Surgeons and researchers who steer a robot from a distance need to feel what it touches. A robotics laboratory supplier wants a haptic master control console. It has two seven-axis hand devices, one for each hand, which read the hand's motion and push back. The operator sits for hours, looks at three monitors, rests the forearms, and has only the feet free to disengage the robot or stop all forces.

If the computer hangs or power fails, the devices may sink slowly but must not drop. No looseness may be felt at the hand. The console is used indoors in a clean, dry room and is rolled about within it.

It must carry three 27 inch monitors (643 x 362 mm, 5.2 kg, VESA 100) and a tower computer (488 x 190 x 428 mm, USB 2.0).

The maker is a small precision workshop. No single tool may cost over €3,000, and two technicians assemble everything with hand tools.

| Item | Target |
|---|---|
| Volume | 20 consoles a year |
| Hand force, lasting | 20 N in any direction, within a 100 mm sphere |
| Hand torque, lasting | 0.3 N m about each of three axes |
| Hand rotation | 200°, 120° and 180° or more |
| Finger grip | 7 N lasting, 20 mm stroke or more |
| Position step at the hand | 0.005 mm or less |
| Surfaces held in the hand | 43 °C or less in a 23 °C room |
| Load from both forearms | 300 N |
| Height adjustment, hands and forearms | 150 mm or more each |
| Floor space, height | 2.2 x 1.6 m, 1.4 m |
| Mass | 100 kg or less |
| Supply | one 230 V, 10 A outlet |
| Cost to make | €40,000 or less |

**Design reasoning**

**What the hands and forearms ask**

The hand force is 20 N. A wrist and platform of about 1.6 kg (estimate) add 16 N. If one 85 mm arm takes all of it, it needs 36 N x 0.085 m = 3.1 N m. A finger 53 mm from its pivot needs 7 N x 0.053 m = 0.37 N m. The forearms' 300 N is the largest load, so it must stay away from the hand devices.

**Decisions**

1. **Translation by three parallel arms.** A serial arm would carry two of its own 565 g motors, which adds 11 N of moving weight, over half the rated hand force. A delta linkage keeps all three motors on the base plate. Its arms are 85 mm and its paired bars 175 mm, 60 mm apart. On the centre line the platform travels from 188 to 338 mm in front of the plate. A 100 mm sphere centred at 262 mm uses arm angles of about 33 to 108°, inside the stops at 20 and 125°.

2. **Rope drives at every driven joint.** Gears with 0.1° of play would give 0.15 mm at the elbow, thirty times the allowed step. A direct drive would need fourteen times the torque of a 0.22 N m motor. A 0.6 mm tungsten rope on a 9 mm grooved capstan and a sector of 67.5 mm radius gives 15.0 to 1 without play. The rope is set to 60 N. Even if the whole 49 N of rated pull lands on one leg, it carries 109 N, a fifth of its 550 N breaking load.

3. **A serial wrist whose axes meet at the hand's centre.** Turning the hand then doesn't move it. The wrist stands at 45° on a doweled wedge. The pitch motor sits behind the roll disc, so it adds no overhang in front of the roll bearings. The yaw and finger motors are inside the grip, which keeps their ropes short but heats the shell.

4. **One balance spring on each upper arm.** The upper arm takes most of the weight. A spring there costs less than a larger motor. The two lower arms hold their share by current.

5. **Bars and shafts.** The hand's 20 N and the wrist's 14 N, 0.154 m ahead of the platform, make 5.2 N m. If one pair of bars takes it all, 60 mm apart, this is 87 N in each. Half the arm's peak force, 4.98 / 0.085 / 2 = 29 N, comes on top, so I take 130 N. The bars are 7075 aluminium for low moving mass. The cross shafts are tempered 420 stainless.

6. **A cart of aluminium profile.** The 84 x 50 mm column section also serves as low rail and cable duct, so one die does three jobs. Screw ports in the section replace welding. The column's bending moves a fully reached hand by about 0.11 mm under 20 N.

7. **A separate forearm stand.** Forearms resting on the cart would put 300 N x 0.75 m = 225 N m on its columns, against about 40 N m from each hand device. The stand has its own braked castors. Its armrest slides in two legs and is clamped by a lever at each.

8. **Hand devices on poles.** Each device clamps on a 44.45 mm pole and can be set in height and heading. Three grooves on three balls, drawn together by one screw, put it back in the same place after removal.

9. **A stop that doesn't need the processor.** The left treadle, a stop button and a watchdog each open a contactor and a transistor, and short the motors of the arms, roll, pitch and yaw, which then brake viscously. The right treadle is the clutch that disengages the robot, through an input of each controller. Friction brakes would add moving mass and could be felt.

**Torque at each joint, from motor current and rope ratio**

| Joint | Needed | Lasting / peak |
|---|---|---|
| Arms | 3.1 N m | 3.29 / 4.98 N m |
| Roll | 0.3 N m plus weight | 0.69 / 0.98 N m |
| Pitch | 0.3 N m plus weight | 0.49 / 0.73 N m |
| Yaw | 0.3 N m plus weight | 0.46 / 0.67 N m |
| Finger | 0.37 N m | 0.42 / 0.69 N m |

The yaw motor itself, 0.2 kg at 34 mm, takes up to 0.07 N m of the yaw drive's reserve. The arm pivots run in two 8 x 22 bearings with centres 12 mm apart. Their load is estimated at up to 670 N, half their static rating.

**Leads through turning joints**

- Four 1.5 mm leads leave each base through the hollow arm pivots. Three pale sleeves hold them from there, follow one bar each, and are clamped on the platform.
- They end in screw-locked plugs at the roll motor and its plate, so the wrist comes off whole.
- From there, 1.5 mm leads pass the hollow wrist shafts. Three of them fill half of a 3.7 mm bush.

**Making, for 20 consoles a year**

- Columns, feet, rails, slides, legs and beam: sawn from profile or tube, then drilled in jigs.
- Sheet-metal plates and lids: laser cut 5052, without tooling.
- Brackets, sectors, wrist and grip frames: milled 6061, shaped for two set-ups, with cross holes in a jig.
- Shafts, capstans and tension pegs: turned stainless. The rope groove is cut as a thread.
- Covers and grip shells: printed nylon, painted. An injection mould for a shell of this size would break the tool limit.
- Outriggers: 160 a year, sand cast in A356 with drafted sides. The root, the screw seats and the castor boss are machined.
- Computer hood: two folded steel halves, welded.
- Forearm pads: foam in an open mould.
- Bought: motors with encoders, bearings, ropes, castors, pedal, stop button, clamp levers, plugs, power supplies, monitors and computer.

**Assembly and service**

1. Build the near side frame, add the low and top rails, then close with the far frame.
2. Fit the tray, computer, hood and power supplies.
3. Build each base: brackets with motors, sectors, ropes, spring, front covers, controller board and rear cover.
4. Join the platform by six bars, then build the wrist outward, threading each lead by its bare end as the joints close.
5. Slide each device down its pole and clamp it. Add the monitors, pedal, stop button and forearm stand.
6. Set the ropes again after running in. Each has a tension peg with a lock nut.

**Check against the brief**

- 20 N in the sphere: to be tested. At the edge of a larger, 120 mm sphere a lower arm is estimated to need 3.3 N m, and it has 3.29. The upper arm needs about 3.1 with its spring.
- Hand torque: to be tested. Pitch keeps 0.19 N m for the grip's weight, yaw 0.16, roll 0.39.
- Rotation: met, 235°, 140° and 200°.
- Finger: stroke met, 27° at 53 mm is 25 mm. The force is 0.42 / 0.053 = 7.9 N, but 7 N lasts only if the heat test leaves the motor 0.40 A of its 0.455.
- Position step: met. 24,000 counts x 15.0 give 0.0015 mm at the elbow, and the linkage could double that.
- Grip temperature: to be tested. With 1.2 A for yaw and 0.49 A for the finger the two motors would lose 5.1 W cold, and the shell is estimated at 46 °C. So both are rated at 93 % of that, 1.12 and 0.455 A. They then lose 4.4 W, and the shell comes to 23 + 23 x 4.4 / 5.1 = 43 °C. That leaves no margin, so a thermistor on the yaw motor lets the controller turn both down further, with its limit set to 43 °C at the shell.
- Forearms: to be tested. With all 300 N on one pad the beam sees only about 5 MPa, but the height is held by the friction of two clamps.
- Height adjustment: met, about 165 mm for the hands and 178 mm for the forearms. The poles would allow 188 mm, but the left device's USB plug meets the monitor behind it first.
- Space: met, 1.99 m wide with the side monitors swung out, 1.38 m deep, 1.24 m high.
- Mass: 92 kg estimated, to be weighed.
- Supply: met, 885 W / 230 V = 3.8 A.
- Volume: the processes suit 20 a year.
- Monitors and computer: sizes met, with VESA 100 plates and a tray for the 488 x 190 mm case. Each side monitor puts 5.2 x 9.81 x 0.298 = 15 N m on its arm's M8 pivot, whose sag must be worked out.
- Rolling: eight castors of 80 kg carry the 92 kg. Tipping at a sill is to be tested.
- Hand tools: the hood and armrest come welded, the rest is screwed, glued, soldered, crimped or pressed. A trial must show that a hand press seats the shafts.
- No looseness at the hand: to be tested. The ropes are tensioned and the joints' bearings preloaded.
- Slow sinking without power: to be tested at the arms and the wrist. Without a relay brake the wrist's own weight could swing it: a part that falls 80 mm reaches √(2 x 9.81 x 0.08) = 1.3 m/s. So relays on the controller board short the roll, pitch and yaw motors too. Pitch brakes least, with 0.49² / 5.8 = 0.041 N m per rad/s. Even if the weight took its whole reserve, it would turn at 0.19 / 0.041 = 4.6 rad/s, which is 0.37 m/s at 80 mm. The brief sets no speed, so the buyer must say whether that is slow. If not, the grip needs a counterweight.
- Tool limit: not costed. It bears on the profile dies, the outrigger's pattern and the pad's mould.
- Cost: not costed. Printed covers, the shared profile, three alike arms and parts that turn over for the other hand serve it.

With the pedal alone, someone beside the operator could stop the arms only by the rocker switch on each device's rear cover. So a latching stop button opens the same circuits as the left treadle, on both devices at once. It sits behind the right column, 1.05 m above the floor, and faces outward. One weak spot stays: the right monitor stands in front of it and reaches 0.39 m further out, so it can't be seen or reached from beside the seat. The box must move clear of the monitor, unless the buyer, still to be asked, agrees that whoever watches over the operator stands at the cart's right side.

I accept these weak spots: the encoders need calibration at each power-up, and the bearings are shielded, not sealed.

Before release all that is left open above must be settled. Three tests come first: the stop on both devices, by foot and by button, the wrist's sinking without power, and the shell's heat.

design.py (build123d, millimetres) builds the pieces and their assembly, and ends with product, the parts list, where each made piece names the folder of its shop programs. Its other words: bodies: what moves as one, the first standing still; joins: how the copies of a body hold; joints: a tree, each at 0 in the pose drawn; stops: copies that meet at the end of a range; loops: pins that close a linkage; couples: gears, screws, belts and cables; springs: their two ends; cables: drawn only; order: each copy with the way it comes from, and how far; show: about six seconds of the product at work; beside: lies by the product; carries: the load of its use; yearly: how many are made in a year; spec: the ratings, loads, sizes and flows of such a product; drives: what moves each axis; tools: tool points with their payload. Part 1 of 5:

FILE: design.py
"""Haptic master console: two seven-axis hand devices on a wheeled cart with three monitors, a pedal and a forearm stand."""

import math
from contextlib import contextmanager
from functools import cache

from build123d import *


# ---- Cart: x from the operator to the columns, y along the rails
TRACK = 495  # half the distance between the columns
FOOT_W, FOOT_H, FOOT_R, FOOT_Z = 54, 76, 17, 126
FOOT_FRONT, FOOT_REAR = -290, 50
FOOT_PORTS = (-18, 18)
FOOT_TOP = FOOT_Z + FOOT_H / 2
FOOT_CAP = 4.76
COLUMN_D, COLUMN_W, COLUMN_TOP = 84, 50, 1114
COLUMN_CORNERS = (15, 21)  # in front, where the arm plate needs a flat beside the slot, and behind
COLUMN_PORTS = (-18, 18)
PROFILE_WALL, PORT_D, PORT_TAP = 2.5, 6.8, 24  # ports have the core size of M8
SLOT_GAP, SLOT_LIP, SLOT_W, SLOT_DEPTH = 8.2, 3, 16, 11  # T-slot 8, for standard slot nuts
SEAM_R, COLUMN_SEAMS, FOOT_SEAMS, TOP_RAIL_SEAMS, CAP_SEAM_Y = 0.7, (90, 125), (0, 22), (-8, 8), -7  # fine grooves along the profiles; those of column and foot by their angle round the corner
END_PLATE = 6.35
LOW_RAIL_X, LOW_RAIL_EARS = -20, (-53, 53)
LOW_RAIL_L = 2 * (TRACK - FOOT_W / 2 - END_PLATE)
TOP_RAIL_X, TOP_RAIL_Z, TOP_RAIL_D, TOP_RAIL_H = 20, 1050, 50, 140
TOP_RAIL_PORTS = (-25, 25)
TOP_RAIL_L = 2 * (TRACK - COLUMN_W / 2 - END_PLATE)
TOP_EAR_Z = (-84, -108)
DARK_PLATE_REAR, DARK_PLATE_LOW, DARK_PLATE_HOLE = 120, -78, (4, 9)  # the hole's diameter, and its distance from both edges
STOP_X, STOP_BOX, STOP_SCREWS = 81, (68, 53), (-20, 20)  # the stop button's box on the dark plate, with its width and depth
REACH, OUTRIGGER_W, OUTRIGGER_TOP, OUTRIGGER_ROOT, OUTRIGGER_TIP, OUTRIGGER_BOSS = 163, 42, 158, 68, 33, 54
OUTRIGGER_HOLES, PLUG_D, OUTRIGGER_KINK, OUTRIGGER_WALL, ROOT_WALL = (34, 104), 8, 80, 6, 8.5
HEAD_ROOM_W, HEAD_ROOM_R, HEAD_ROOM_TOP = 28, 7.2, -7
ROOT_DOWELS, ROOT_DOWEL_IN, DOWEL_PASS, KEY_WAY_D = (-10, 10), 6, 5.3, 8  # two dowels hold each castor stem plumb
CASTOR_H, WHEEL_D, WHEEL_W, CASTOR_TRAIL = 125, 100, 32, 38
CASTOR_CAP_D, CASTOR_CAP_TOP = 60, 166
CART_CASTOR_TURNS = {(-1, -1): 15, (1, -1): 195, (-1, 1): 10, (1, 1): 180}
STAND_CASTOR_TURNS = {(-1, -1): 5, (1, -1): 190, (-1, 1): 0, (1, 1): 185}

# ---- Monitors, VESA 100
MONITOR_W, MONITOR_H, MONITOR_T, MONITOR_BACK, BEZEL, BEZEL_T = 643, 362, 26, 56, 20, 16
VESA = [(u, v) for u in (-50, 50) for v in (-50, 50)]
MOUNT_PLATE, MOUNT_T, LUG_REACH, LUG_W, LUG_H, LUG_SCREWS = 116, 4.76, 26, 36, 25, (-9, 9)
PIVOT_WASHER, PIVOT_WASHER_D = 1.6, 28
MONITOR_ARM_L, MONITOR_ARM_W, MONITOR_ARM_H, MONITOR_ARM_Y = 298, 30, 31.75, 398
MONITOR_KNUCKLE, KNUCKLE_STEP, KNUCKLE_RING = 26, 1, 4  # the arm's ends stand back from its top, and a ring rises round the inner pivot
SIDE_MONITORS = {"right": (-1, 243, -21), "left": (1, 126, 33)}  # side, heading of the arm, turn of the monitor
MONITOR_SWINGS = {"right": ((-8.5, 10), (-10, 10.5)), "left": ((-19, 2), (-1, 7))}  # of the arm and of the monitor, from where they stand

# ---- Computer, on the far foot
TRAY_T, TRAY_X, TRAY_Y, TRAY_SCREWS = 4.76, (-400, 150), (523, 735), (-260, -80)
BEARER_X, BEARER_L, BEARER_WEB, BEARER_TIP, BEARER_FOOT = (-268, 28), 180, 12, 8, (34, 8)  # two brackets carry the tray
BEARER_SCREWS, BEARER_FOOT_SCREWS = (40, 130), (-11.5, 11.5)
COMPUTER_X, COMPUTER_Y, COMPUTER_W, COMPUTER_H = (-438, 50), 629, 190, 420
COMPUTER_SCREWS = [(x, COMPUTER_Y + y) for x in (-340, 0) for y in (-60, 60)]
HOOD_T, HOOD_R, HOOD_X, HOOD_H, HOOD_LIP = 1.52, 4, (-398, 60), 436, 18
HOOD_SCREWS, HOOD_EDGE, CLINCH_HOLE = (-335, -3), 6, 5.4
DUCT_AT, DUCT_L = (106, 550), 425
SUPPLY_SIZE, SUPPLY_AT, SUPPLY_STRAP_W = (38, 148, 64), ((91, 657), (131, 657)), 25
STRIP_X, STRIP_W, STRIP_SCREWS, STRIP_EAR, EARTH_AT = (-245, 5), 45, (-253, 13), 3.5, (12, 664)
OUTLET_X = [STRIP_X[1] - 30 - 36 * k for k in range(6)]
CART_CLIP, BAR_CLIP, BAR_CLIP_X = (10, 30, 9, 1.2), (6, 3.5, 3.3, 0.6), (72, 128)  # length, clear width and height, wall
PEDAL_AT, PEDAL_L, PEDAL_W = (-305, 56), 128, 212
TREADLE_X, TREADLE_Y, TREADLE_Z, TREADLE_STROKE = 16, (-68, 68), 16, 7

# ---- Forearm stand
STAND_AT, STAND_TRACK = (-754, 134), 432
LEG_D, LEG_W, TUBE_WALL, LEG_LOW, LEG_TOP, COLLAR_H = 76.2, 44.45, 3.175, 90, 563, 9
CORE_TOP = 183  # the low stop, which leaves 25 for a finger between beam and collar
SLIDE_D, SLIDE_W, SLIDE_LOW = 69, 37.2, 185
BEAM_Z, BEAM_H, BEAM_L, BEAM_CAP = 608, 38.1, 912, 10
CLAMP_Z, SLIDE_STOP_Z = 515, 327
PLUNGER_Z, PLUNGER_L, PLUNGER_PIN = 215, 16, (4, 1.5)  # the slides' drag
PAD_Y, PAD_L, PAD_W, PAD_H, PAD_BASE, PAD_SCREWS = 254, 270, 92, 24, 4.76, (-80, 80)

# ---- Device arms and poles
POLE_X, POLE_D, POLE_TOP, POLE_SPIGOT = -203, 44.45, 858, 20
ARM_Z, ARM_H, ARM_PLATE_T, ARM_PLATE_W = 562, 50.8, 9.53, 32
ARM_SCREWS, ARM_PLATE_SCREWS = (12, 38), (-16, 68, 108)
DEVICE_Z, POLE_BACK, MOUNT_Z = 774, 98, -73
MOUNT_D, POST_END, CLAMP_END, CLAMP_SCREW_X, CLAMP_SLIT = 57, -56, -148, -135, 6
CLAMP_EAR, POLE_PLAY = 17, 0.05
BALL_D, BALL_R, POST_SCREW_R = 6, 19, 20
CLAMP_FLOOR, CLAMP_POCKET_W, CLAMP_POCKET_H, CLAMP_POCKET_R, CLAMP_POCKET_END = 14.5, 24, 14, 4.8, 8  # for the fixing screw's head
GROOVE_DEPTH = BALL_D / math.sqrt(2) + 0.03  # the balls only locate; the faces take the screw's pull

# ---- Delta base: x along its centre line from the plate's front face, z outward along each chain
PLATE_D, PLATE_T = 270, 12.7
CHAINS = (0, 120, 240)
PIVOT_X, PIVOT_R, ARM_L, BAR_L, BAR_Y, PLATFORM_R = 94, 68, 85, 175, 30, 36
ARM_RANGE = (20, 125)
SECTOR_R, SECTOR_Y, SECTOR_EDGE, SECTOR_FLOOR, SECTOR_HUB, SECTOR_LID = 67.5, (-13.5, -5), 9, -6.5, -10.7, 1.52
SECTOR_CHANNEL, SECTOR_MOUTH = (6, 2.5), 18  # the width and depth of the leads' way from the pivot, and the angle at which they leave the rim
SECTOR_SCREWS = [(63 * math.cos(math.radians(a)), 63 * math.sin(math.radians(a))) for a in (28, 60, 115, 165)] + [(0.7 * SECTOR_R, -4.5)]
TENSIONER_AT, SECTOR_ANCHOR, SECTOR_BOSS_R, ROPE_BEND, ROPE_WAY = (-50, -9.25), 24, 32, 4.5, (1.6, 1.6)  # the way's width and depth
# A polyurethane sleeve on each arm's stop pin gives 3 to 5 degrees at 540 degrees a second, and the rope stops the rotor with 76 N.
ARM_STOP_R, BUFFER_D, BUFFER_L, BUFFER_GROOVE = 22, 14, 8.5, 5
SCOOP_R, SCOOP_AT = 25, (64, -29.5)  # in the edge of sector and lid, where the bar passes at full swing
BARREL_D, BARREL_L = 18, 27
BRACKET_Y, BRACKET_Z, BRACKET_HEAD_R, MOTOR_SEAT_Y, MOTOR_X = (-1, 15), (47, 99), 14, 9, 20.5
FOOT_SCREWS, FOOT_DOWELS, FOOT_Y, FOOT_SLOT_DEPTH = (68, 92), (52, 80), 5, 6.5
BASE_MOTOR_D, BASE_MOTOR_L, BASE_ENCODER_L = 40, 80, 10
BASE_MOTOR_SCREWS = [(16 * math.cos(math.radians(a)), 16 * math.sin(math.radians(a))) for a in CHAINS]
BASE_CAPSTAN_D, BASE_CAPSTAN_L, BASE_CAPSTAN_BORE, BASE_SOCKET, BASE_GROOVE_FROM = 9, 23, 6.02, 18.5, 9
# All ropes are pre-stretched tungsten 19 x 19, on capstans of 15 rope diameters or more, and are set again after the run-in.
# At rated torque the tight leg carries a fifth of the breaking load or less; at the peak the other leg stays taut, out to the stops.
# All grooves are right-handed; a rope's two anchors lie a lane to each side of the rim's middle, where its coil ends its walk.
BASE_ROPE, BASE_GROOVE, BASE_TURNS, BASE_LANE = 0.6, 0.75, 4, 3.2  # breaks at 550 N, set to 60; 94 at rated torque; slack from a pull of 86, and the peak pulls 75
CRANK_Y, CRANK_T, CRANK_R, CRANK_LEAD, CRANK_SLEEVE_D, CRANK_SLEEVE_L = 22.5, 6, 11, 10, 4.3, 10.4
SPRING_Y, SPRING_D, SPRING_WIRE, SPRING_COILS, SPRING_FREE, SPRING_ANCHOR = 33.7, 10, 1.8, 35, 80, (6, 99)
EYE_D, EYE_HOLE, EYE_T, EYE_X = 6.2, 3, 1.6, 5.6
COVER_WALL, RING_H, NOTCH_Z, NOTCH_Y, NOTCH_X, NOTCH_BLEND, TOWER_X = 2.5, 44, 108, 46, 8, 1.5, 113
SLOT_Y = (-17.5, -4)
FLANGE_ROOM = 0.5  # inside the tower, round the flange of the pivot's bearing
TOWER_BEVEL, TOWER_BEVEL_SLOPE = 19.5, 35  # from the pivot: the outer bar passes over it with all arms 3 degrees into their inner buffers
COVER_SCREWS, LINER_SCREW = ((26, 120), (-34, 118)), (-10.75, 116)
REAR_X = -66
REAR_SCREWS = [(-117 * math.sin(math.radians(a)), 117 * math.cos(math.radians(a))) for a in CHAINS]
LEAD_HOLE, LEAD_HOLE_D = (62, 98), 16  # passes a motor's plug
RESISTOR_AT, RESISTOR_HOLES, RESISTOR_EAR = (-40, 90), ((-9.15, -9.9), (9.15, 9.9)), 2.5
BOARD_L, BOARD_W, BOARD_T, BOARD_Z, STANDOFF = 180, 110, 1.6, 15, 8
BOARD_HOLES = [(u, v) for u in (-84, 0, 84) for v in (-49, 49)]
MOTOR_PLUGS = {name: (22 * k - 66, 38) for k, name in enumerate(("arm 1", "roll", "arm 3", "yaw", "finger", "pitch", "arm 2"))}
PANEL_PLUGS = {"switch": (-70, -42), "power": (-52, -42), "io": (36, -44), "usb": (62, -44), "reset": (16, -44)}
RESISTOR_PLUG, THERMISTOR_PLUG = (-83, -28), (14, 48)
POWER_AT, USB_AT, SWITCH_AT, IO_AT = (54, -66), (-62, -22), (80, -20), (-54, -66)
RESET_AT = (-84, -44)
CROSS_D, CROSS_L, CROSS_FLAT, CROSS_FLAT_FROM = 6, 70, 1.8, 22.4
BAR_HEAD_D, BAR_HEAD_T, BAR_T, BAR_W = 14.5, 8, 3.5, 11
BAR_SHIM, BAR_SPACER, FLANGE_RECESS_D = 0.5, 1, 12.7  # under the two bearings of a bar's end, and between them; the lower one's flange is sunk in the head
BAR_OFFSET = CROSS_FLAT + BAR_SHIM
PLATFORM_X, PLATFORM_T, TAB_T, TAB_L, TAB_SCREWS = 4, 4.76, 6, 22, ((-7, -16), (7, -16))
WEDGE_Y, WEDGE_H, WEDGE_SCREWS, WRIST_TURN = 12, 20, (-6, 6), 45
WEDGE_DOWEL_Y, WEDGE_DOWELS, WEDGE_DOWEL_IN = -12, (-6, 6), 4.5  # two dowels in each of the wedge's faces locate the wrist
PLATFORM_EDGE = PLATFORM_R - BARREL_D / 2 - 1.5
LEAD_CLAMP, LEAD_CLAMP_WAY, LEAD_CLAMP_SCREWS, LEAD_CLAMP_TURN = (6, 22, 5), (10, 3), (-8.5, 8.5), 60  # on the platform's edge, it squeezes the three pale cables
LEAD_CLAMP_AT = Vector(PLATFORM_X + PLATFORM_T / 2, 0, (PLATFORM_EDGE + BARREL_L / 2 * math.sqrt(3)) / 2)

# ---- Wrist of the right hand: x along the roll axis toward the operator, from the hand's centre; the left is its mirror image
ROLL_OFFSET, ROLL_BRACKET_X, ROLL_BRACKET_SCREWS = 100, (-105, -99), (73, 89)
ROLL_BRACKET_DOWEL = sum(ROLL_BRACKET_SCREWS) / 2
ROLL_MOTOR_R, ROLL_MOTOR_ANGLE = 68, 45
HUB_D, HUB_REAR, HUB_SPIGOT = 30, -140, 19
HUB_SCREWS = [(12 * math.cos(math.radians(a)), 12 * math.sin(math.radians(a))) for a in CHAINS]
MOTOR_PLATE_T, MOTOR_COVER_D, MOTOR_RING_D, ROLL_CAP_L = 4, 31, 29, 26
WEB_COVER_Z, WEB_COVER_T, WEB_COVER_L = 9.8, 1.5, 24
MOTOR_SIZES = {"Wrist": (26, 63), "Pitch": (26, 48), "Yaw": (26, 74), "Grip": (22, 53)}  # with their encoders
(WRIST_MOTOR_D, WRIST_MOTOR_L), PITCH_MOTOR_L, ENCODER_L, MOTOR_SCREWS = MOTOR_SIZES["Wrist"], MOTOR_SIZES["Pitch"][1], 6, (-8.5, 8.5)
WRIST_CAPSTAN_D, WRIST_CAPSTAN_L, WRIST_CAPSTAN_BORE, WRIST_GROOVE_FROM = 5.5, 11.5, 3.02, 3
WRIST_ROPE, WRIST_GROOVE, WRIST_TURNS = 0.36, 0.5, 3  # breaks at 200 N, set to 24; 40 at rated torque; slack from a pull of 32, and the peak pulls 30 at most
FINGER_ROPE, FINGER_CAPSTAN_D = 0.27, 4.5  # breaks at 110 N, set to 13; 20 at rated torque
ROPES = {"Base": (BASE_ROPE, BASE_CAPSTAN_D, BASE_GROOVE, BASE_TURNS), "Wrist": (WRIST_ROPE, WRIST_CAPSTAN_D, WRIST_GROOVE, WRIST_TURNS), "Finger": (FINGER_ROPE, FINGER_CAPSTAN_D, WRIST_GROOVE, WRIST_TURNS)}
ROPE_HOLE, ROPE_MOUTH = 1, 1.6
PEGS = {3: (6.2, 5, 1.5, 1.8, 5), 4: (9.2, 7.4, 2, 2.2, 7)}  # by a tension peg's thread: the diameters of head and drum, the drum's width, the lock nut's height, the length screwed in
PEG_NECK, PEG_RUN_OUT, PEG_FLANGE, PEG_TOP, TOMMY_HOLE = 1.4, 1.1, 0.8, 3.2, 1.6
ROLL_DRUM_R, ROLL_DRUM_X, ROLL_DRUM_L, DRUM_COVER_R, DRUM_COVER_X = 32, -143.5, 13.3, 36, -170
DRUM_RIM, DRUM_WINDOW_R, DRUM_CLOCK, DRUM_ANCHORS, DRUM_PEG = (1.1, 8.5), 21.5, 30, ((150, 2.4), (210, 7.2)), (26.5, 240)
DRUM_SET_SCREW = ROLL_DRUM_L - 2.5
DRUM_COVER_SCREWS, DISC_LEAD, GRIP_LEAD, YAW_ANCHORS = ((38.5, -10.5), (38.5, 10.5)), (-56, 6), (6, -9), (-104, 228)
WRIST_SOCKETS, SOCKET_D = {"yaw": (46, 0), "pitch": (46, -6.5), "finger": (46, 6.5)}, 5
PLUG_THREAD, PLUG_NOSE, PLUG_RING_D, PLUG_BOOT, LEAD_PLUGS = (4, 0.5), 3, 5.5, 1.5, {"Lead plug": 8.5, "Long lead plug": 16}  # the long one's ring stands 6 out of a motor's cover
WIRE_D, WIRE_BEND, HARNESS_D, HARNESS_BEND = 1.5, 5, 3.2, 10  # of a wrist motor's lead, and of the pale cables that hold one or two of them
SHAFT_BUSH = (3.7, 4, 6.9, 1.2)  # bore, length, flange and its thickness; the mouth is rounded
DISC_GROOVE, CARRIER_GROOVE, SIDE_GROOVE, CARRIER_LEAD_Y = (8, 2.5), (5.5, 3.4), (3.8, 2), -15  # width and depth of the leads' ways
CARRIER_LID, CARRIER_LID_Y, LEAD_PAD = (8.5, 1.2), -56, (12, 7, 1)
SIDE_GROOVE_WAY, SIDE_LEAD_SLOT = ((-100, 6), (-84, 6), (-66, 10.2), (-46, 10.2), (-30, 6.75), (-17, 6.75)), (-101, 6.5)
DISC_R, DISC_X, DISC_LID, DISC_FOOT_X = 52, (-96, -91), 1.21, -84
DISC_SCREWS = [(48 * math.cos(math.radians(a)), 48 * math.sin(math.radians(a))) for a in (0, 60, 120, 240, 300)]
SIDE_ARM_Y, SIDE_ARM_W, SIDE_BOSS_Y, SIDE_ARM_SCREWS = (-81, -77), 36, -91, ((-90, 0), (-90, 12))
SIDE_LID, SIDE_LID_SCREWS, SIDE_BOSS_D = 1.52, [(x, z) for x in (-37, -73) for z in (-1, 14.5)] + [(-130.5, -32.5)], 24
PITCH_MOTOR_AT, PITCH_SEAT_H, PITCH_SEAT_SCREWS = (-122, -24), 13, (-10.5, 10.5)
PITCH_MOTOR_TURN, PITCH_SLOT, PITCH_SLOT_FLARE = 30, (3, 7), 25  # the motor's socket looks forward, clear of the web covers; the seat's slot opens along the rope
IDLERS, PITCH_CAP_SCREW = ((-52, -5.5), (-52, 5.5)), (-23, 0)
IDLER_SHIM = 0.5  # under each idler's screw head, so that its tip stays clear of the side lid
PITCH_CAP_H, PITCH_CAP_FLOOR, PITCH_CAP_WAY = 24, 2.5, (4.5, 9)
RING_SEAM_R, RING_SEAM = 13, 0.4  # a fine V on the ends of pitch cap and roll motor cap
PITCH_R, PITCH_Y, PITCH_EDGE = 42, (-75.5, -69.5), 13
PITCH_PEGS, YAW_PEG, YAW_LANE, ANCHOR_WELL_R = (31, -29), 210, 1.65, 22
ROLL_STOP_R, PITCH_STOP_R, YAW_STOP_R, LEVER_STOP_R = 28, 15, 17, 12
CARRIER_SCREWS = [(x, z) for x in (-6, 6) for z in (25, 37)]
CARRIER_Z, YAW_DRUM_Z, YAW_R = (33, 47), 41, 26
CARRIER_NECK = (5.5, -16)  # under the drum, the arm's flank stands back to this x as far as this y, for the grip frame at the yaw stop
YAW_MOTOR_X, YAW_MOTOR_Z, FRAME_Z = 34, 36, (22, 31.5)
GRIP_R, GRIP_WALL, GRIP_LOW, GRIP_TOP, GRIP_CAP_R, GRIP_CAP_TOP = 16.5, 2, -58, 31, 29.5, 62
GRIP_POSTS, GRIP_MOTOR_AT, GRIP_PLATE_T = ((-9, -6), (13, 8)), (-2.6, 2), 4
GRIP_LEG_X, GRIP_LEG_Y, GRIP_LEG_LOW = (10, 18), 8, -25  # the grip plate's two legs, which the shells are screwed to
FRAME_SCREWS, LEG_SCREWS, SHELL_TIE, SHELL_SEAM = ((4, 26.5), (17.5, 26.5)), ((14, -21), (14, -5)), (34, -47), 12.5
GRIP_VENTS, BAND_SWING = (3, 10, 17, 24, 31), -32  # slots in the grip's foot; the turn about the yaw motor that frees the finger band
LEVER_AT, LEVER_Z, LEVER_ARC, FINGER_R, LEVER_STROKE, CUP_SCREWS = (36, 30), 5, 44.5, 53, 27, (-64.5, -41.5)
LEVER_T, LEVER_HUB_D, LEVER_HUB_L, LEVER_TAB_R = 5.5, 16, 15, 7.5
LEVER_BAR, LEVER_RIM, LEVER_ANCHORS, LEVER_LANE, LEVER_PEG_X, LEVER_POST_SEAT = (-3, 4), 3, (190, 239), 1.1, -32, 7.2
STRAP_W, STRAP_T, STRAP_H, THUMB_AT = 16, 1.2, 22, (6, -18.2, -6)

# ---- Bearings (bore, outside, width, flange, flange width) and fits
F608, F688, F686, MF106, F694 = (8, 22, 7, 25, 1.5), (8, 16, 5, 18, 1), (6, 13, 5, 15, 1.1), (6, 10, 3, 11.2, 0.6), (4, 11, 4, 12.5, 1)
F608_SEAT, F688_SEAT, F686_SEAT, MF106_SEAT, F694_SEAT = 21.99, 15.99, 12.99, 9.99, 10.99
PIN_D, ARM_PIN_D, PIN_SEAT, ARM_PIN_SEAT, PIN_SLIP, STOP_PLAY = 3, 5, 2.98, 4.98, 3.02, 0.6
PIN_SLOT_W, PIN_SLOT_TRAVEL, PIN_LEAD = 3.04, 0.6, 0.3  # the second dowel of a pair stands in a slot that points at the first
GRIP_BUSH, WASHER_M3 = (4.5, 6), 0.5
SHAFT_SEAT, SHAFT_PRESS, SHAFT_SLIP, SHAFT_BORE, SHAFT_MOUTH, SHAFT_THREAD = 10, 0.04, 0.01, 4.5, 7.5, 5
PIVOT_SHAFT, ROLL_SHAFT, WRIST_SHAFT = (8.2, 19), (7.5, 54.5), (10, 16)  # lengths of seat and journal
PIVOT_TAIL, PIVOT_FLAT, ROLL_FLAT, ROLL_FLAT_ENDS, WAVE = 7.5, 3.15, 3.6, (5.5, 0.3), 0.5

# ---- Drives: the winding's ohms, N m per A, lasting amperes, and the kilohms that set the bridge's limit (7.25 / kilohms, in A)
# At their lasting currents the two motors in the grip lose 4.4 W cold and 5.3 W hot, which leaves the shell at about 43 C in a room of 23.
# A thermistor on the yaw motor's case lets the controller turn both currents down before the shell passes 43 C.
WINDINGS = {"arm": (4.3, 0.126, 1.75, 2.74), "roll": (2.9, 0.043, 1.38, 3.74), "pitch": (5.8, 0.032, 1, 4.87), "yaw": (2.3, 0.043, 1.12, 4.42), "finger": (7.4, 0.045, 0.455, 9.76)}
LIMIT_KV = 7.25

# ---- Pose: heading of the base, platform centre, roll, pitch, yaw
POSES = {"right": (156, (229, -86, -29), -4, 22, 10), "left": (212, (234, 14, -36), -32, 14, 10)}
ROLL_RANGE, PITCH_RANGE, YAW_RANGE = (-105, 130), (-70, 70), (-45, 155)  # the yaw stop keeps the open finger's strap off the pitch hub and its leads

PITCHES = {2: 0.4, 2.5: 0.45, 3: 0.5, 4: 0.7, 5: 0.8, 6: 1, 8: 1.25, 10: 1.5}
CLEARANCE = {2: 2.4, 2.5: 2.9, 3: 3.4, 4: 4.5, 5: 5.5, 6: 6.6, 8: 9, 10: 11}
X, Y, Z = Vector(1, 0, 0), Vector(0, 1, 0), Vector(0, 0, 1)
CUT, KEEP = Mode.SUBTRACT, Mode.INTERSECT


# ---------------------------------------------------------------- features

def on_x(x):
    """Sketch in (y, z)."""
    return Plane.YZ.offset(x)


def on_y(y):
    """Sketch in (x, z)."""
    return Plane.XZ.offset(-y)


def on_z(z):
    return Plane.XY.offset(z)


def polar(r, degrees):
    return r * math.cos(math.radians(degrees)), r * math.sin(math.radians(degrees))


def turned_by(points, degrees):
    c, s = polar(1, degrees)
    return [(c * u - s * v, s * u + c * v) for u, v in points]


def disc(r, at=(0, 0), mode=Mode.ADD):
    with Locations(at):
        Circle(r, mode=mode)


def patch(u0, u1, v0, v1, r=0, mode=Mode.ADD):
    with Locations(((u0 + u1) / 2, (v0 + v1) / 2)):
        RectangleRounded(abs(u1 - u0), abs(v1 - v0), r, mode=mode) if r else Rectangle(abs(u1 - u0), abs(v1 - v0), mode=mode)


def outline(*points, mode=Mode.ADD):
    clockwise = sum((b[0] - a[0]) * (b[1] + a[1]) for a, b in zip(points, points[1:] + points[:1])) > 0
    Polygon(*(points[::-1] if clockwise else points), align=None, mode=mode)


def blend(sketch, r, *corners):
    """Rounds the sketch's corners that lie nearest to the given points."""
    for corner in corners:
        fillet(sketch.vertices().sort_by_distance((*corner, 0))[0], r)


def stop_groove(r, start, end, pin):
    """The arc in which a pin at that radius can go from one angle to the other, and no further."""
    inset = math.degrees(STOP_PLAY / 2 / r)
    with BuildSketch() as groove:
        SlotArc(Edge.make_circle(r, Plane.XY, start + inset, end - inset), pin + STOP_PLAY)
    return groove.sketch


def channel(width, *points):
    """A round-ended groove through the points."""
    for a, b in zip(points, points[1:]):
        SlotCenterPoint((Vector(a) + Vector(b)) / 2, b, width)


def block(x, y, z, mode=Mode.ADD):
    add(Solid.make_box(x[1] - x[0], y[1] - y[0], z[1] - z[0], Plane((x[0], y[0], z[0]))), mode=mode)


def boss(d, at, way, length, mode=Mode.ADD):
    add(Solid.make_cylinder(d / 2, length, Plane(at, z_dir=way)), mode=mode)


def cone(d0, d1, at, way, length, mode=Mode.ADD):
    add(Solid.make_cone(d0 / 2, d1 / 2, length, Plane(at, z_dir=way)), mode=mode)


def hole(d, at, way, depth):
    boss(d, at, way, depth, CUT)


def tapped(d, at, way, depth):
    """A blind thread, with its tap hole three pitches deeper."""
    hole(d, at, way, depth)
    hole(d - PITCHES[d], at, way, depth + 3 * PITCHES[d])


def countersunk(d, at, way, depth):
    """For an ISO 10642 head."""
    hole(CLEARANCE[d], at, way, depth)
    cone(2.24 * d, CLEARANCE[d], at, way, (2.24 * d - CLEARANCE[d]) / 2, CUT)


def counterbored(d, at, way, depth, head_d, head_depth):
    hole(CLEARANCE[d], at, way, depth)
    hole(head_d, at, way, head_depth)


def seat(d, at, way, depth, lead=0.3):
    """A through bore for a bearing or shaft, with a lead-in at each mouth."""
    hole(d, at, way, depth)
    cone(d + 2 * lead, d, at, way, lead, CUT)
    cone(d + 2 * lead, d, Vector(at) + way * depth, -way, lead, CUT)


def pin_slot(at, way, along, depth, lead=0):
    """Holds a dowel sideways only; with a lead-in at each mouth, if it goes through."""
    def cut(start, inward, width, length, taper=0):
        with BuildSketch(Plane(start, along, inward)) as slot:
            SlotCenterToCenter(PIN_SLOT_TRAVEL, width)
        return extrude(slot.sketch, amount=length, taper=taper, mode=Mode.PRIVATE)

    add(cut(at, way, PIN_SLOT_W, depth), mode=CUT)
    for mouth, inward in ((at, way), (Vector(at) + way * depth, -way)) if lead else ():
        add(cut(mouth, inward, PIN_SLOT_W + 2 * lead, lead, 45), mode=CUT)


def rope_hole(at, way, depth):
    """With its mouth broken, so that the rope isn't nicked."""
    hole(ROPE_HOLE, at, way, depth)
    cone(ROPE_MOUTH, ROPE_HOLE, at, way, (ROPE_MOUTH - ROPE_HOLE) / 2, CUT)


def spun(*profile, mode=Mode.ADD):
    """Revolves a profile of (radius, z) about Z."""
    with BuildSketch(Plane.XZ) as half:
        outline(*profile)
    revolve(half.sketch, Axis.Z, mode=mode)


def hexagon(flats, z, height, mode=Mode.ADD):
    with BuildSketch(on_z(z)) as section:
        RegularPolygon(flats / 2, 6, major_radius=False)
    extrude(section.sketch, amount=height, mode=mode)


def other_hand(part):
    return mirror(part, Plane.XZ)


# ---------------------------------------------------------------- cart

def t_slot(at, degrees, wall=0):
    """The slot, or with a wall its housing, in a face whose normal points that way."""
    with Locations(Location(at, degrees)):
        patch(-SLOT_DEPTH - wall, -SLOT_LIP, -SLOT_W / 2 - wall, SLOT_W / 2 + wall, 1 + wall, Mode.SUBTRACT)
        patch(-SLOT_DEPTH + 2, 1, -(SLOT_W / 2 + wall if wall else SLOT_GAP / 2), SLOT_W / 2 + wall if wall else SLOT_GAP / 2, mode=Mode.SUBTRACT)


def column_outline(inset=0):
    with BuildSketch() as section:
        Rectangle(COLUMN_D - 2 * inset, COLUMN_W - 2 * inset)
        for end, r in zip((0, -1), COLUMN_CORNERS):
            fillet(section.vertices().group_by(Axis.X)[end], r - inset)
    return section.sketch


@cache
def column_section():
    slots = (((-COLUMN_D / 2, 0), 180), ((0, COLUMN_W / 2), 90))
    with BuildSketch() as room:
        add(column_outline(PROFILE_WALL))
        for at, degrees in slots:
            t_slot(at, degrees, PROFILE_WALL)
        for u in COLUMN_PORTS:
            disc(PORT_D / 2 + 3.2, (u, 0), CUT)
            patch(u - 1.5, u + 1.5, -COLUMN_W, COLUMN_W, mode=CUT)
    with BuildSketch() as section:
        add(column_outline())
        add(room.sketch, mode=CUT)
        for at, degrees in slots:
            t_slot(at, degrees)
        for u in COLUMN_PORTS:
            disc(PORT_D / 2, (u, 0), CUT)
        r = COLUMN_CORNERS[0]
        for u, v in (polar(r, a) for a in COLUMN_SEAMS):
            for side in (-1, 1):
                disc(SEAM_R, (r - COLUMN_D / 2 + u, side * (COLUMN_W / 2 - r + v)), CUT)
    return section.sketch


def column_length(length):
    with BuildPart() as piece:
        extrude(column_section(), amount=length)
        for u in COLUMN_PORTS:
            hole(8, (u, 0, 0), Z, PORT_TAP)
            hole(8, (u, 0, length), -Z, PORT_TAP)
    return piece.part


def make_column():
    return column_length(COLUMN_TOP - FOOT_TOP)


def make_low_rail():
    return column_length(LOW_RAIL_L)


def make_cable_duct():
    return column_length(DUCT_L)


def make_column_cap():
    with BuildPart() as cap:
        extrude(column_outline(), amount=5)
        fillet(cap.edges().group_by(Axis.Z)[-1], 2)
        block((-COLUMN_D, COLUMN_D), (CAP_SEAM_Y - 0.5, CAP_SEAM_Y + 0.5), (4.4, 5), CUT)
        for u in COLUMN_PORTS:
            boss(PORT_D - 0.4, (u, 0, 0), -Z, 9)  # pegs in the cores of the tapped ports
            cone(PORT_D - 0.4, PORT_D - 2, (u, 0, -9), -Z, 1)
    return cap.part


def foot_outline(inset=0):
    with BuildSketch() as section:
        patch(-FOOT_W / 2 + inset, FOOT_W / 2 - inset, -FOOT_H / 2 + inset, FOOT_H / 2 - inset, FOOT_R - inset)
    return section.sketch


@cache
def foot_section():
    with BuildSketch() as room:
        add(foot_outline(3))
        patch(-FOOT_W, FOOT_W, -4.5, 4.5, mode=CUT)
        patch(-6.5, 6.5, -FOOT_H, FOOT_H, mode=CUT)
    with BuildSketch() as section:
        add(foot_outline())
        add(room.sketch, mode=CUT)
        for v in FOOT_PORTS:
            disc(PORT_D / 2, (0, v), CUT)
        for u, v in (polar(FOOT_R, a) for a in FOOT_SEAMS):
            with GridLocations(FOOT_W - 2 * (FOOT_R - u), FOOT_H - 2 * (FOOT_R - v), 2, 2):
                Circle(SEAM_R, mode=CUT)
    return section.sketch


def make_foot(tray=False):
    with BuildPart() as foot:
        extrude(on_x(FOOT_FRONT) * foot_section(), amount=FOOT_REAR - FOOT_FRONT)
        for v in FOOT_PORTS:
            hole(8, (FOOT_FRONT, 0, v), X, PORT_TAP)
            hole(8, (FOOT_REAR, 0, v), -X, PORT_TAP)
        for u in COLUMN_PORTS:
            hole(CLEARANCE[8], (u, 0, FOOT_H / 2), -Z, FOOT_H)
        for u in LOW_RAIL_EARS:
            tapped(6, (LOW_RAIL_X + u, (-1 if tray else 1) * FOOT_W / 2, 0), Y if tray else -Y, 14)
        for v in ROOT_DOWELS:
            hole(ARM_PIN_SEAT, (FOOT_FRONT, v, 0), X, 6)
            hole(ARM_PIN_SEAT, (FOOT_REAR, v, 0), -X, 6)
        for x in TRAY_SCREWS if tray else ():
            tapped(6, (x, 0, FOOT_H / 2), -Z, 11)
        for x in BEARER_X if tray else ():
            for u in BEARER_FOOT_SCREWS:
                tapped(6, (x + u, FOOT_W / 2, 0), -Y, 14)
    return foot.part


def make_far_foot():
    return make_foot(tray=True)


def make_foot_cap():
    with BuildPart() as cap:
        extrude(foot_outline(), amount=FOOT_CAP)
        for v in FOOT_PORTS:
            hole(CLEARANCE[8], (0, v, 0), Z, FOOT_CAP)
        for u in ROOT_DOWELS:
            hole(DOWEL_PASS, (u, 0, 0), Z, FOOT_CAP)
    return cap.part


def make_low_end_plate():
    with BuildPart() as plate:
        with BuildSketch():
            RectangleRounded(2 * LOW_RAIL_EARS[1] + 20, 40, 8)
        extrude(amount=END_PLATE)
        for u in COLUMN_PORTS:
            countersunk(8, (u, 0, END_PLATE), -Z, END_PLATE)
        for u in LOW_RAIL_EARS:
            hole(CLEARANCE[6], (u, 0, 0), Z, END_PLATE)
    return plate.part


@cache
def top_rail_section():
    slots = [((-TOP_RAIL_D / 2, v), 180) for v in (-50, 50)]
    with BuildSketch() as skin:
        patch(-TOP_RAIL_D / 2, TOP_RAIL_D / 2, -TOP_RAIL_H / 2, TOP_RAIL_H / 2, 9)
    with BuildSketch() as room:
        patch(-TOP_RAIL_D / 2 + 3, TOP_RAIL_D / 2 - 3, -TOP_RAIL_H / 2 + 3, TOP_RAIL_H / 2 - 3, 6)
        for at, degrees in slots:
            t_slot(at, degrees, PROFILE_WALL)
        for v in TOP_RAIL_PORTS:
            disc(PORT_D / 2 + 3.2, (0, v), CUT)
            patch(-TOP_RAIL_D, TOP_RAIL_D, v - 1.5, v + 1.5, mode=CUT)
    with BuildSketch() as section:
        add(skin.sketch)
        add(room.sketch, mode=CUT)
        for at, degrees in slots:
            t_slot(at, degrees)
        for v in TOP_RAIL_PORTS:
            disc(PORT_D / 2, (0, v), CUT)
        for u in TOP_RAIL_SEAMS:
            disc(SEAM_R, (u, TOP_RAIL_H / 2), CUT)
    return section.sketch


def make_top_rail():
    with BuildPart() as rail:
        extrude(top_rail_section(), amount=TOP_RAIL_L)
        for v in TOP_RAIL_PORTS:
            hole(8, (0, v, 0), Z, PORT_TAP)
            hole(8, (0, v, TOP_RAIL_L), -Z, PORT_TAP)
    return rail.part


def top_end_plate(rear, low, outer_face):
    with BuildPart() as plate:
        with BuildSketch() as shape:
            outline((-12, TOP_RAIL_H / 2 - 3), (rear, TOP_RAIL_H / 2 - 3), (rear, low), (14, low), (14, TOP_EAR_Z[1] - 12), (-12, TOP_EAR_Z[1] - 12))
            fillet(shape.vertices(), 3)
        extrude(amount=END_PLATE)
        for v in TOP_RAIL_PORTS:
            countersunk(8, (TOP_RAIL_X, v, outer_face), -Z if outer_face else Z, END_PLATE)
        for v in TOP_EAR_Z:
            hole(CLEARANCE[8], (0, v, 0), Z, END_PLATE)
    return plate.part


def make_dark_plate():
    d, edge = DARK_PLATE_HOLE
    with BuildPart() as plate:
        add(top_end_plate(DARK_PLATE_REAR, DARK_PLATE_LOW, END_PLATE))
        hole(d, (DARK_PLATE_REAR - edge, DARK_PLATE_LOW + edge, 0), Z, END_PLATE)
        for v in STOP_SCREWS:
            hole(CLEARANCE[4], (STOP_X, v, 0), Z, END_PLATE)
    return plate.part


def make_top_end_plate():
    return top_end_plate(TOP_RAIL_X + TOP_RAIL_D / 2, -TOP_RAIL_H / 2, 0)


def outrigger_casting(stock=0):
    """As cast, top face on z = 0, with stock on the root face and under the castor boss."""
    with BuildPart() as casting:
        with BuildSketch():
            patch(-stock - 4 * (not stock), REACH - 10, -OUTRIGGER_W / 2, OUTRIGGER_W / 2)
        extrude(amount=-OUTRIGGER_ROOT, taper=2)
        with BuildSketch(on_y(-OUTRIGGER_W)) as side:
            outline((14, -OUTRIGGER_ROOT - 1), (17, 8 - OUTRIGGER_ROOT), (OUTRIGGER_KINK, 4 - OUTRIGGER_TIP), (REACH, 4 - OUTRIGGER_TIP), (REACH, -OUTRIGGER_ROOT - 1))
            blend(side, 6, (17, 8 - OUTRIGGER_ROOT), (OUTRIGGER_KINK, 4 - OUTRIGGER_TIP))
        extrude(amount=2 * OUTRIGGER_W, dir=Y, mode=CUT)
        cone(OUTRIGGER_BOSS, OUTRIGGER_BOSS - 0.07 * (OUTRIGGER_TIP + stock / 2), (REACH, 0, 0), -Z, OUTRIGGER_TIP + stock / 2)
        fillet(casting.edges().filter_by(GeomType.CIRCLE).sort_by_distance((REACH - OUTRIGGER_BOSS / 2, 0, 4 - OUTRIGGER_TIP))[0], 2.5)
        with BuildPart(mode=CUT) as hollow:
            with BuildSketch(on_z(-OUTRIGGER_WALL)):
                patch(ROOT_WALL + 3.5, REACH - 32, -OUTRIGGER_W / 2 + OUTRIGGER_WALL + 4, OUTRIGGER_W / 2 - OUTRIGGER_WALL - 4, 6)
            extrude(amount=-OUTRIGGER_ROOT, taper=-1.2)
            fillet(hollow.edges().group_by(Axis.Z)[-1], 2.5)
    return casting.part


def make_outrigger():
    with BuildPart() as arm:
        add(outrigger_casting())
        block((-10, 0), (-40, 40), (-80, 1), CUT)
        for v in FOOT_PORTS:
            hole(CLEARANCE[8], (0, 0, FOOT_Z + v - OUTRIGGER_TOP), X, ROOT_WALL)
        with BuildSketch(on_z(HEAD_ROOM_TOP)):  # the screws' heads bear here
            patch(ROOT_WALL, ROOT_WALL + 2 * HEAD_ROOM_R + 0.2, -HEAD_ROOM_W / 2, HEAD_ROOM_W / 2, HEAD_ROOM_R)
        extrude(amount=-OUTRIGGER_ROOT, mode=CUT)
        for x in OUTRIGGER_HOLES:
            hole(PLUG_D, (x, 0, 0), -Z, OUTRIGGER_WALL)
        hole(10, (REACH, 0, 0), -Z, OUTRIGGER_TIP)  # M10 castor stem
        for v in ROOT_DOWELS:
            hole(ARM_PIN_D + 0.1, (0, v, FOOT_Z - OUTRIGGER_TOP), X, ROOT_DOWEL_IN + 0.5)
        hole(KEY_WAY_D, (REACH + OUTRIGGER_BOSS / 2, 0, FOOT_Z + FOOT_PORTS[1] - OUTRIGGER_TOP), -X, OUTRIGGER_BOSS + 10)  # a straight key's way to the upper screw, under the cap
    return arm.part


def make_castor_cap():
    top, low = CASTOR_CAP_TOP - OUTRIGGER_TOP, 3 - OUTRIGGER_TIP
    with BuildPart() as cap:
        boss(CASTOR_CAP_D, (0, 0, low), Z, top - low)
        fillet(cap.edges().group_by(Axis.Z)[-1], 2.5)
        hole(OUTRIGGER_BOSS + 1.8, (0, 0, low), Z, -low)
        hole(OUTRIGGER_BOSS - 12, (0, 0, 0), Z, top - 2.5)
        block((-CASTOR_CAP_D, 0), (-OUTRIGGER_W / 2 - 1, OUTRIGGER_W / 2 + 1), (low, 0), CUT)
    return cap.part


def make_castor_stem():
    with BuildPart() as stem:
        spun((0, 25), (4.2, 25), (5, 24), (5, 0), (25, 0), (25, -6), (6, -6), (6, -28), (0, -28))
    return stem.part


def make_castor_fork():
    axle, w = WHEEL_D / 2 - CASTOR_H, WHEEL_W / 2
    with BuildPart() as fork:
        with BuildSketch(on_y(-w - 8)) as side:
            outline((0, -8), (78, -12), (84, -26), (CASTOR_TRAIL + 26, -36), (CASTOR_TRAIL + 12, axle - 14), (CASTOR_TRAIL - 14, axle - 14), (0, -46))
            blend(side, 9, (78, -12), (CASTOR_TRAIL + 26, -36), (CASTOR_TRAIL + 12, axle - 14), (CASTOR_TRAIL - 14, axle - 14))
        extrude(amount=WHEEL_W + 16, dir=Y)
        spun((0, -6.1), (28, -6.1), (28, -14), (w + 6, -46), (0, -46))
        with BuildSketch(on_y(-w - 2)) as treadle:  # the brake
            outline((70, -16), (86, -22), (88, -44), (99, -52), (101, -62), (92, -58), (82, -45), (70, -28))
            blend(treadle, 5, (99, -52), (88, -44))
        extrude(amount=WHEEL_W + 4, dir=Y)
        hole(WHEEL_D + 5, (CASTOR_TRAIL, -w - 0.2, axle), Y, WHEEL_W + 0.4)
        boss(10, (CASTOR_TRAIL, -w - 8, axle), Y, WHEEL_W + 16)
        for side in (-1, 1):
            hole(18, (CASTOR_TRAIL, side * (w + 8), axle), Y * -side, 3)
            with BuildSketch(on_y(side * (w + 5))):  # the axle's head and nut
                with Locations((CASTOR_TRAIL, axle)):
                    RegularPolygon(6.5, 6, major_radius=False)
            extrude(amount=4, dir=Y * side)
        with Locations(*[(100, 7 * k, -53) for k in range(-2, 3)]):  # ribs on the brake
            Box(8, 2.5, 8, mode=CUT)
        hole(12.1, (0, 0, -6), -Z, 22.1)
    return fork.part


def make_castor_wheel():
    r, w = WHEEL_D / 2, WHEEL_W / 2
    half = [(r, w - 9), (r - 1.5, w - 4), (r - 5, w - 1), (r - 13, w - 1), (r - 15, w - 3), (13, w - 3), (11, w), (5.05, w)]
    with BuildPart() as wheel:
        spun(*half, *[(u, -v) for u, v in reversed(half)])
    return wheel.part


def make_hole_plug():
    with BuildPart() as plug:
        r, barb = PLUG_D / 2 - 0.05, -OUTRIGGER_WALL - 0.3
        spun((0, 0), (r - 1, 0), (r - 1, barb - 2.5), (r - 0.3, barb - 2.5), (r + 0.45, barb - 0.3), (r + 0.45, barb), (r, barb), (r, 0), (6, 0), (6, 0.6), (3.5, 1.6), (0, 1.8))
        for turn in (0, 90):
            with Locations(Location((0, 0, barb), (0, 0, turn))):
                Box(2 * PLUG_D, 1.2, -2 * barb - 1, mode=CUT)
    return plug.part


# ---------------------------------------------------------------- monitors, computer and pedal

def make_monitor(emitter=False):
    """The VESA face lies on x = 0, the screen looks toward -x."""
    w, h = MONITOR_W / 2, MONITOR_H / 2
    with BuildPart() as monitor:
        with BuildSketch(on_x(MONITOR_T - MONITOR_BACK)):
            RectangleRounded(MONITOR_W - 24, MONITOR_H - 16, 8)
        with BuildSketch(on_x(0)):
            RectangleRounded(MONITOR_W - 380, MONITOR_H - 150, 8)
        loft()
        with BuildSketch(on_x(-MONITOR_BACK)):
            RectangleRounded(MONITOR_W, MONITOR_H, 5)
        extrude(amount=MONITOR_T)
        block((-MONITOR_BACK, 3 - MONITOR_BACK), (BEZEL - w, w - BEZEL), (BEZEL + 4 - h, h - BEZEL), CUT)
        with BuildSketch(on_x(BEZEL_T - MONITOR_BACK)):  # the seam between bezel and back
            Rectangle(MONITOR_W + 2, MONITOR_H + 2)
            RectangleRounded(MONITOR_W - 2, MONITOR_H - 2, 4, mode=CUT)
        extrude(amount=1, mode=CUT)
        with Locations(*[(-20, 12 * k, h - 20) for k in range(-21, 22)]):  # vents
            Box(14, 6, 24, mode=CUT)
        for u, v in VESA:
            hole(4, (0, u, v), -X, 10)
        if emitter:
            with BuildSketch(on_z(h)):
                patch(2 - MONITOR_BACK, 24 - MONITOR_BACK, -75, 75, 6)
            extrude(amount=13)
            block((2 - MONITOR_BACK, 2.6 - MONITOR_BACK), (-55, 55), (h + 3, h + 10), CUT)  # its window
    return monitor.part


def make_stereo_monitor():
    return make_monitor(emitter=True)


def make_screen():
    with BuildPart() as glass:
        block((2 - MONITOR_BACK, 3 - MONITOR_BACK), (BEZEL - MONITOR_W / 2, MONITOR_W / 2 - BEZEL), (BEZEL + 4 - MONITOR_H / 2, MONITOR_H / 2 - BEZEL))
    return glass.part


def make_mount_plate():
    with BuildPart() as plate:
        with BuildSketch():
            RectangleRounded(MOUNT_PLATE, MOUNT_PLATE, 8)
        extrude(amount=MOUNT_T)
        for u, v in VESA:
            hole(CLEARANCE[4], (u, v, 0), Z, MOUNT_T)
        for u in LUG_SCREWS:
            countersunk(6, (u, -(LUG_H + PIVOT_WASHER) / 2, 0), Z, MOUNT_T)
    return plate.part


def make_mount_lug():
    with BuildPart() as lug:
        with BuildSketch() as shape:
            patch(MOUNT_T - LUG_REACH, 0, -LUG_W / 2, LUG_W / 2)
            disc(LUG_W / 2)
        extrude(amount=-LUG_H)
        seat(8.1, (0, 0, 0), -Z, LUG_H)
        for u in LUG_SCREWS:
            tapped(6, (MOUNT_T - LUG_REACH, u, -LUG_H / 2), X, 13)
    return lug.part

def make_monitor_arm():
    with BuildPart() as arm:
        with BuildSketch():
            with Locations((MONITOR_ARM_L / 2, 0)):
                SlotCenterToCenter(MONITOR_ARM_L, MONITOR_ARM_W)
        extrude(amount=MONITOR_ARM_H - KNUCKLE_STEP)
        block((MONITOR_KNUCKLE, MONITOR_ARM_L - MONITOR_KNUCKLE), (-MONITOR_ARM_W / 2, MONITOR_ARM_W / 2), (0, MONITOR_ARM_H))
        boss(MONITOR_ARM_W - 2, (0, 0, 0), Z, MONITOR_ARM_H + KNUCKLE_RING)
        with BuildSketch():  # cable channel
            patch(26, MONITOR_ARM_L - 26, -10.5, 10.5, 7)
        extrude(amount=MONITOR_ARM_H - 5, mode=CUT)
        for x in (0, MONITOR_ARM_L):
            hole(8.1, (x, 0, 0), Z, MONITOR_ARM_H)
            hole(18, (x, 0, MONITOR_ARM_H - 9), Z, 9 + KNUCKLE_RING)
    return arm.part


def hood_screws():
    return [(x, y) for x in HOOD_SCREWS for y in (TRAY_Y[0] + HOOD_LIP - HOOD_EDGE, TRAY_Y[1] - HOOD_LIP + HOOD_EDGE)]


def bearer_screws():
    return [(x, TRACK + FOOT_W / 2 + y) for x in BEARER_X for y in BEARER_SCREWS]


def make_tray_bearer():
    """y = 0 on the foot's outer face, z = 0 at its middle; the tray lies on the top edge."""
    top, heel, (width, thick) = FOOT_H / 2, FOOT_R - FOOT_H / 2, BEARER_FOOT
    with BuildPart() as bearer:
        with BuildSketch(on_x(0)):
            outline((0, heel), (thick, heel), (BEARER_L, top - BEARER_TIP), (BEARER_L, top), (0, top))
        extrude(amount=BEARER_WEB / 2, both=True)
        block((-width / 2, width / 2), (0, thick), (heel, top))
        for u in BEARER_FOOT_SCREWS:
            hole(CLEARANCE[6], (u, 0, 0), Y, thick)
        for y in BEARER_SCREWS:
            tapped(6, (0, y, top), -Z, 11)
    return bearer.part


def make_tray():
    with BuildPart() as tray:
        with BuildSketch() as shape:
            (x0, x1), (y0, y1), (a, b) = TRAY_X, TRAY_Y, TRAY_SCREWS
            outline((x0, y0), (a - 20, y0), (a - 20, TRACK - 12), (b + 20, TRACK - 12), (b + 20, y0), (x1, y0), (x1, y1), (x0, y1))
            fillet(shape.vertices(), 5)
            x, y = SUPPLY_AT[0][0] - SUPPLY_SIZE[0] / 2, SUPPLY_AT[0][1]
            patch(x - 6, x, y - SUPPLY_STRAP_W / 2 - 3, y + SUPPLY_STRAP_W / 2 + 3, 2, CUT)  # for the supplies' strap
        extrude(amount=TRAY_T)
        for x, y in [(x, COMPUTER_Y) for x in STRIP_SCREWS] + [EARTH_AT]:
            hole(4, (x, y, 0), Z, TRAY_T)
        for x in TRAY_SCREWS:
            hole(CLEARANCE[6], (x, TRACK, 0), Z, TRAY_T)
        for x, y in bearer_screws():
            hole(CLEARANCE[6], (x, y, 0), Z, TRAY_T)
        for x, y in COMPUTER_SCREWS + hood_screws():
            hole(CLEARANCE[4], (x, y, 0), Z, TRAY_T)
        for u in COLUMN_PORTS:
            hole(CLEARANCE[8], (DUCT_AT[0] + u, DUCT_AT[1], 0), Z, TRAY_T)
    return tray.part


def make_hood_half():
    """One side with its lip and half the top; the two halves are welded along the middle"""
    (y0, y1), t = TRAY_Y, HOOD_T
    with BuildPart() as hood:
        with BuildSketch(on_x(HOOD_X[0])):
            patch(y0, y1, 0, HOOD_H, HOOD_R + t)
            patch(y0 + t, y1 - t, t, HOOD_H - t, HOOD_R, CUT)
            patch(y0 + HOOD_LIP, y1, 0, HOOD_H / 2, mode=CUT)
            patch((y0 + y1) / 2, y1, 0, HOOD_H, mode=CUT)
        extrude(amount=HOOD_X[1] - HOOD_X[0])
        for x, y in hood_screws()[::2]:
            hole(CLINCH_HOLE, (x, y, 0), Z, t)  # for M4 clinch nuts
    return hood.part


def make_computer():
    with BuildPart() as case:
        with BuildSketch(on_z(8)) as plan:
            patch(*COMPUTER_X, COMPUTER_Y - COMPUTER_W / 2, COMPUTER_Y + COMPUTER_W / 2)
            fillet(plan.vertices().group_by(Axis.X)[0], 28)
        extrude(amount=COMPUTER_H)
        for z in (330, 375):  # drive bays
            block((COMPUTER_X[0], COMPUTER_X[0] + 1.5), (COMPUTER_Y - 64, COMPUTER_Y + 64), (z, z + 40), CUT)
        for x, y in COMPUTER_SCREWS:
            boss(22, (x, y, 0), Z, 8)
            hole(4, (x, y, 0), Z, 10)
    return case.part


def make_power_supply():
    with BuildPart() as brick:
        with BuildSketch():
            RectangleRounded(*SUPPLY_SIZE[:2], 5)
        extrude(amount=SUPPLY_SIZE[2])
        with BuildSketch(on_x(-0.4)):  # the seam between its halves
            patch(-SUPPLY_SIZE[1], SUPPLY_SIZE[1], -1, SUPPLY_SIZE[2] + 1)
            patch(0.6 - SUPPLY_SIZE[1] / 2, SUPPLY_SIZE[1] / 2 - 0.6, 0.6, SUPPLY_SIZE[2] - 0.6, mode=CUT)
        extrude(amount=0.8, mode=CUT)
    return brick.part


def make_supply_strap():
    """Round both supplies and the tray under them; z = 0 on the tray."""
    x0, x1 = SUPPLY_AT[0][0] - SUPPLY_SIZE[0] / 2, TRAY_X[1]
    with BuildPart() as strap:
        with BuildSketch(on_y(SUPPLY_AT[0][1] - SUPPLY_STRAP_W / 2)):
            patch(x0 - STRAP_T, x1 + STRAP_T, -TRAY_T - STRAP_T, SUPPLY_SIZE[2] + STRAP_T, STRAP_T)
            patch(x0, x1, -TRAY_T, SUPPLY_SIZE[2], mode=CUT)
        extrude(amount=SUPPLY_STRAP_W, dir=Y)
    return strap.part


def make_power_strip():
    """Hangs under z = 0; its outlets look along +y."""
    (x0, x1), w = STRIP_X, STRIP_W / 2
    with BuildPart() as strip:
        block(STRIP_X, (-w, w), (-STRIP_W, 0))
        block((x0 - 16, x1 + 16), (-10, 10), (-STRIP_EAR, 0))
        for x in STRIP_SCREWS:
            hole(CLEARANCE[4], (x, 0, 0), -Z, STRIP_EAR)
        with Locations(*[(x, w, -w) for x in OUTLET_X]):
            Box(25, 8, 17, mode=CUT)
    return strip.part


def make_cable_clip(length, width, height, wall):
    """Stuck on at z = 0; the leads run along x."""
    with BuildPart() as clip:
        with BuildSketch(on_x(-length / 2)):
            patch(-width / 2 - wall, width / 2 + wall, 0, height + 2 * wall, wall)
            patch(-width / 2, width / 2, wall, wall + height, mode=CUT)
            patch(width / 2, width, wall, 1.5 * wall, mode=CUT)
        extrude(amount=length)
    return clip.part


def make_pedal_base():
    with BuildPart() as base:
        with BuildSketch():
            RectangleRounded(PEDAL_L, PEDAL_W, 3)
        extrude(amount=4)
        block((PEDAL_L / 2 - 20, PEDAL_L / 2), (-PEDAL_W / 2 + 3, PEDAL_W / 2 - 3), (4, 18))
        for y in TREADLE_Y:
            block((-PEDAL_L / 2 + 10, PEDAL_L / 2 - 30), (y - 29.8, y + 29.8), (4, 12))
            block((0, PEDAL_L / 2 - 30), (y - 29.8, y + 29.8), (12, 21))
            boss(7, (TREADLE_X, y - 34, TREADLE_Z), Y, 68)
            for side in (-1, 1):  # the pivot's rivet heads
                cone(10, 6, (TREADLE_X, y + side * 33.3, TREADLE_Z), Y * side, 1.8)
    return base.part


def make_treadle():
    """About its pivot."""
    with BuildPart() as treadle:
        with BuildSketch(on_y(-33)):
            outline((-76, -2), (-10, -8), (24, -8), (24, 13), (-14, 13), (-76, 8))
        extrude(amount=66, dir=Y)
        with BuildSketch(on_y(-30)):
            outline((-73, -9), (21, -9), (21, 10), (-14, 10), (-73, 5))
        extrude(amount=60, dir=Y, mode=CUT)
        with Locations(*[Location((-45, 7 * k, 11), (0, -4.6, 0)) for k in range(-4, 5)]):  # tread
            Box(56, 3, 2.5, mode=CUT)
        hole(7.2, (0, -35, 0), Y, 70)
    return treadle.part


# ---------------------------------------------------------------- forearm stand

def make_leg():
    with BuildPart() as leg:
        with BuildSketch(on_z(LEG_LOW)):
            RectangleRounded(LEG_D, LEG_W, TUBE_WALL)
            Rectangle(LEG_D - 2 * TUBE_WALL, LEG_W - 2 * TUBE_WALL, mode=CUT)
        extrude(amount=LEG_TOP - LEG_LOW)
        for v in FOOT_PORTS:
            hole(CLEARANCE[8], (-LEG_D / 2, 0, FOOT_Z + v), X, LEG_D)
        for v in ROOT_DOWELS:
            hole(DOWEL_PASS, (-LEG_D / 2, v, FOOT_Z), X, LEG_D)
        hole(CLEARANCE[8], (0, LEG_W / 2, CLAMP_Z), -Y, TUBE_WALL)
    return leg.part


def make_leg_core():
    with BuildPart() as core:
        with BuildSketch(on_y(-SLIDE_W / 2)):
            patch(-LEG_D / 2 + TUBE_WALL + 0.15, LEG_D / 2 - TUBE_WALL - 0.15, LEG_LOW, CORE_TOP, 2)
            patch(-12, 12, LEG_LOW + 10, CORE_TOP - 10, 8, CUT)
        extrude(amount=SLIDE_W, dir=Y)
        for v in FOOT_PORTS:
            hole(8, (-LEG_D / 2, 0, FOOT_Z + v), X, LEG_D)
        for end in (-1, 1):
            for v in ROOT_DOWELS:
                hole(ARM_PIN_SEAT, (end * LEG_D / 2, v, FOOT_Z), X * -end, 11)
    return core.part


def make_leg_collar():
    with BuildPart() as collar:
        with BuildSketch():
            RectangleRounded(LEG_D + 4, LEG_W + 4, 4)
        extrude(amount=COLLAR_H)
        for side in (-1, 1):  # glide ears
            block(sorted((side * SLIDE_D / 2, side * (LEG_D / 2 + 2))), (-11, 11), (0, COLLAR_H + 9))
        with BuildSketch():
            RectangleRounded(LEG_D + 4, LEG_W + 4, 4)
            RectangleRounded(LEG_D + 0.6, LEG_W + 0.6, 2.5, mode=CUT)
        extrude(amount=-4)
        with BuildSketch():
            RectangleRounded(SLIDE_D + 0.7, SLIDE_W + 0.7, 2)
        extrude(amount=2 * COLLAR_H, mode=CUT)
        block((-3, 3), (0, LEG_W / 2 - TUBE_WALL + 0.5), (0, COLLAR_H), CUT)  # lets the plunger's pin by
    return collar.part


@cache
def slide_section():
    with BuildSketch() as room:
        RectangleRounded(SLIDE_D - 2 * PROFILE_WALL, SLIDE_W - 2 * PROFILE_WALL, 1)
        t_slot((0, SLIDE_W / 2), 90, 3.5)
    with BuildSketch() as section:
        RectangleRounded(SLIDE_D, SLIDE_W, 2.5)
        add(room.sketch, mode=CUT)
        t_slot((0, SLIDE_W / 2), 90)
    return section.sketch
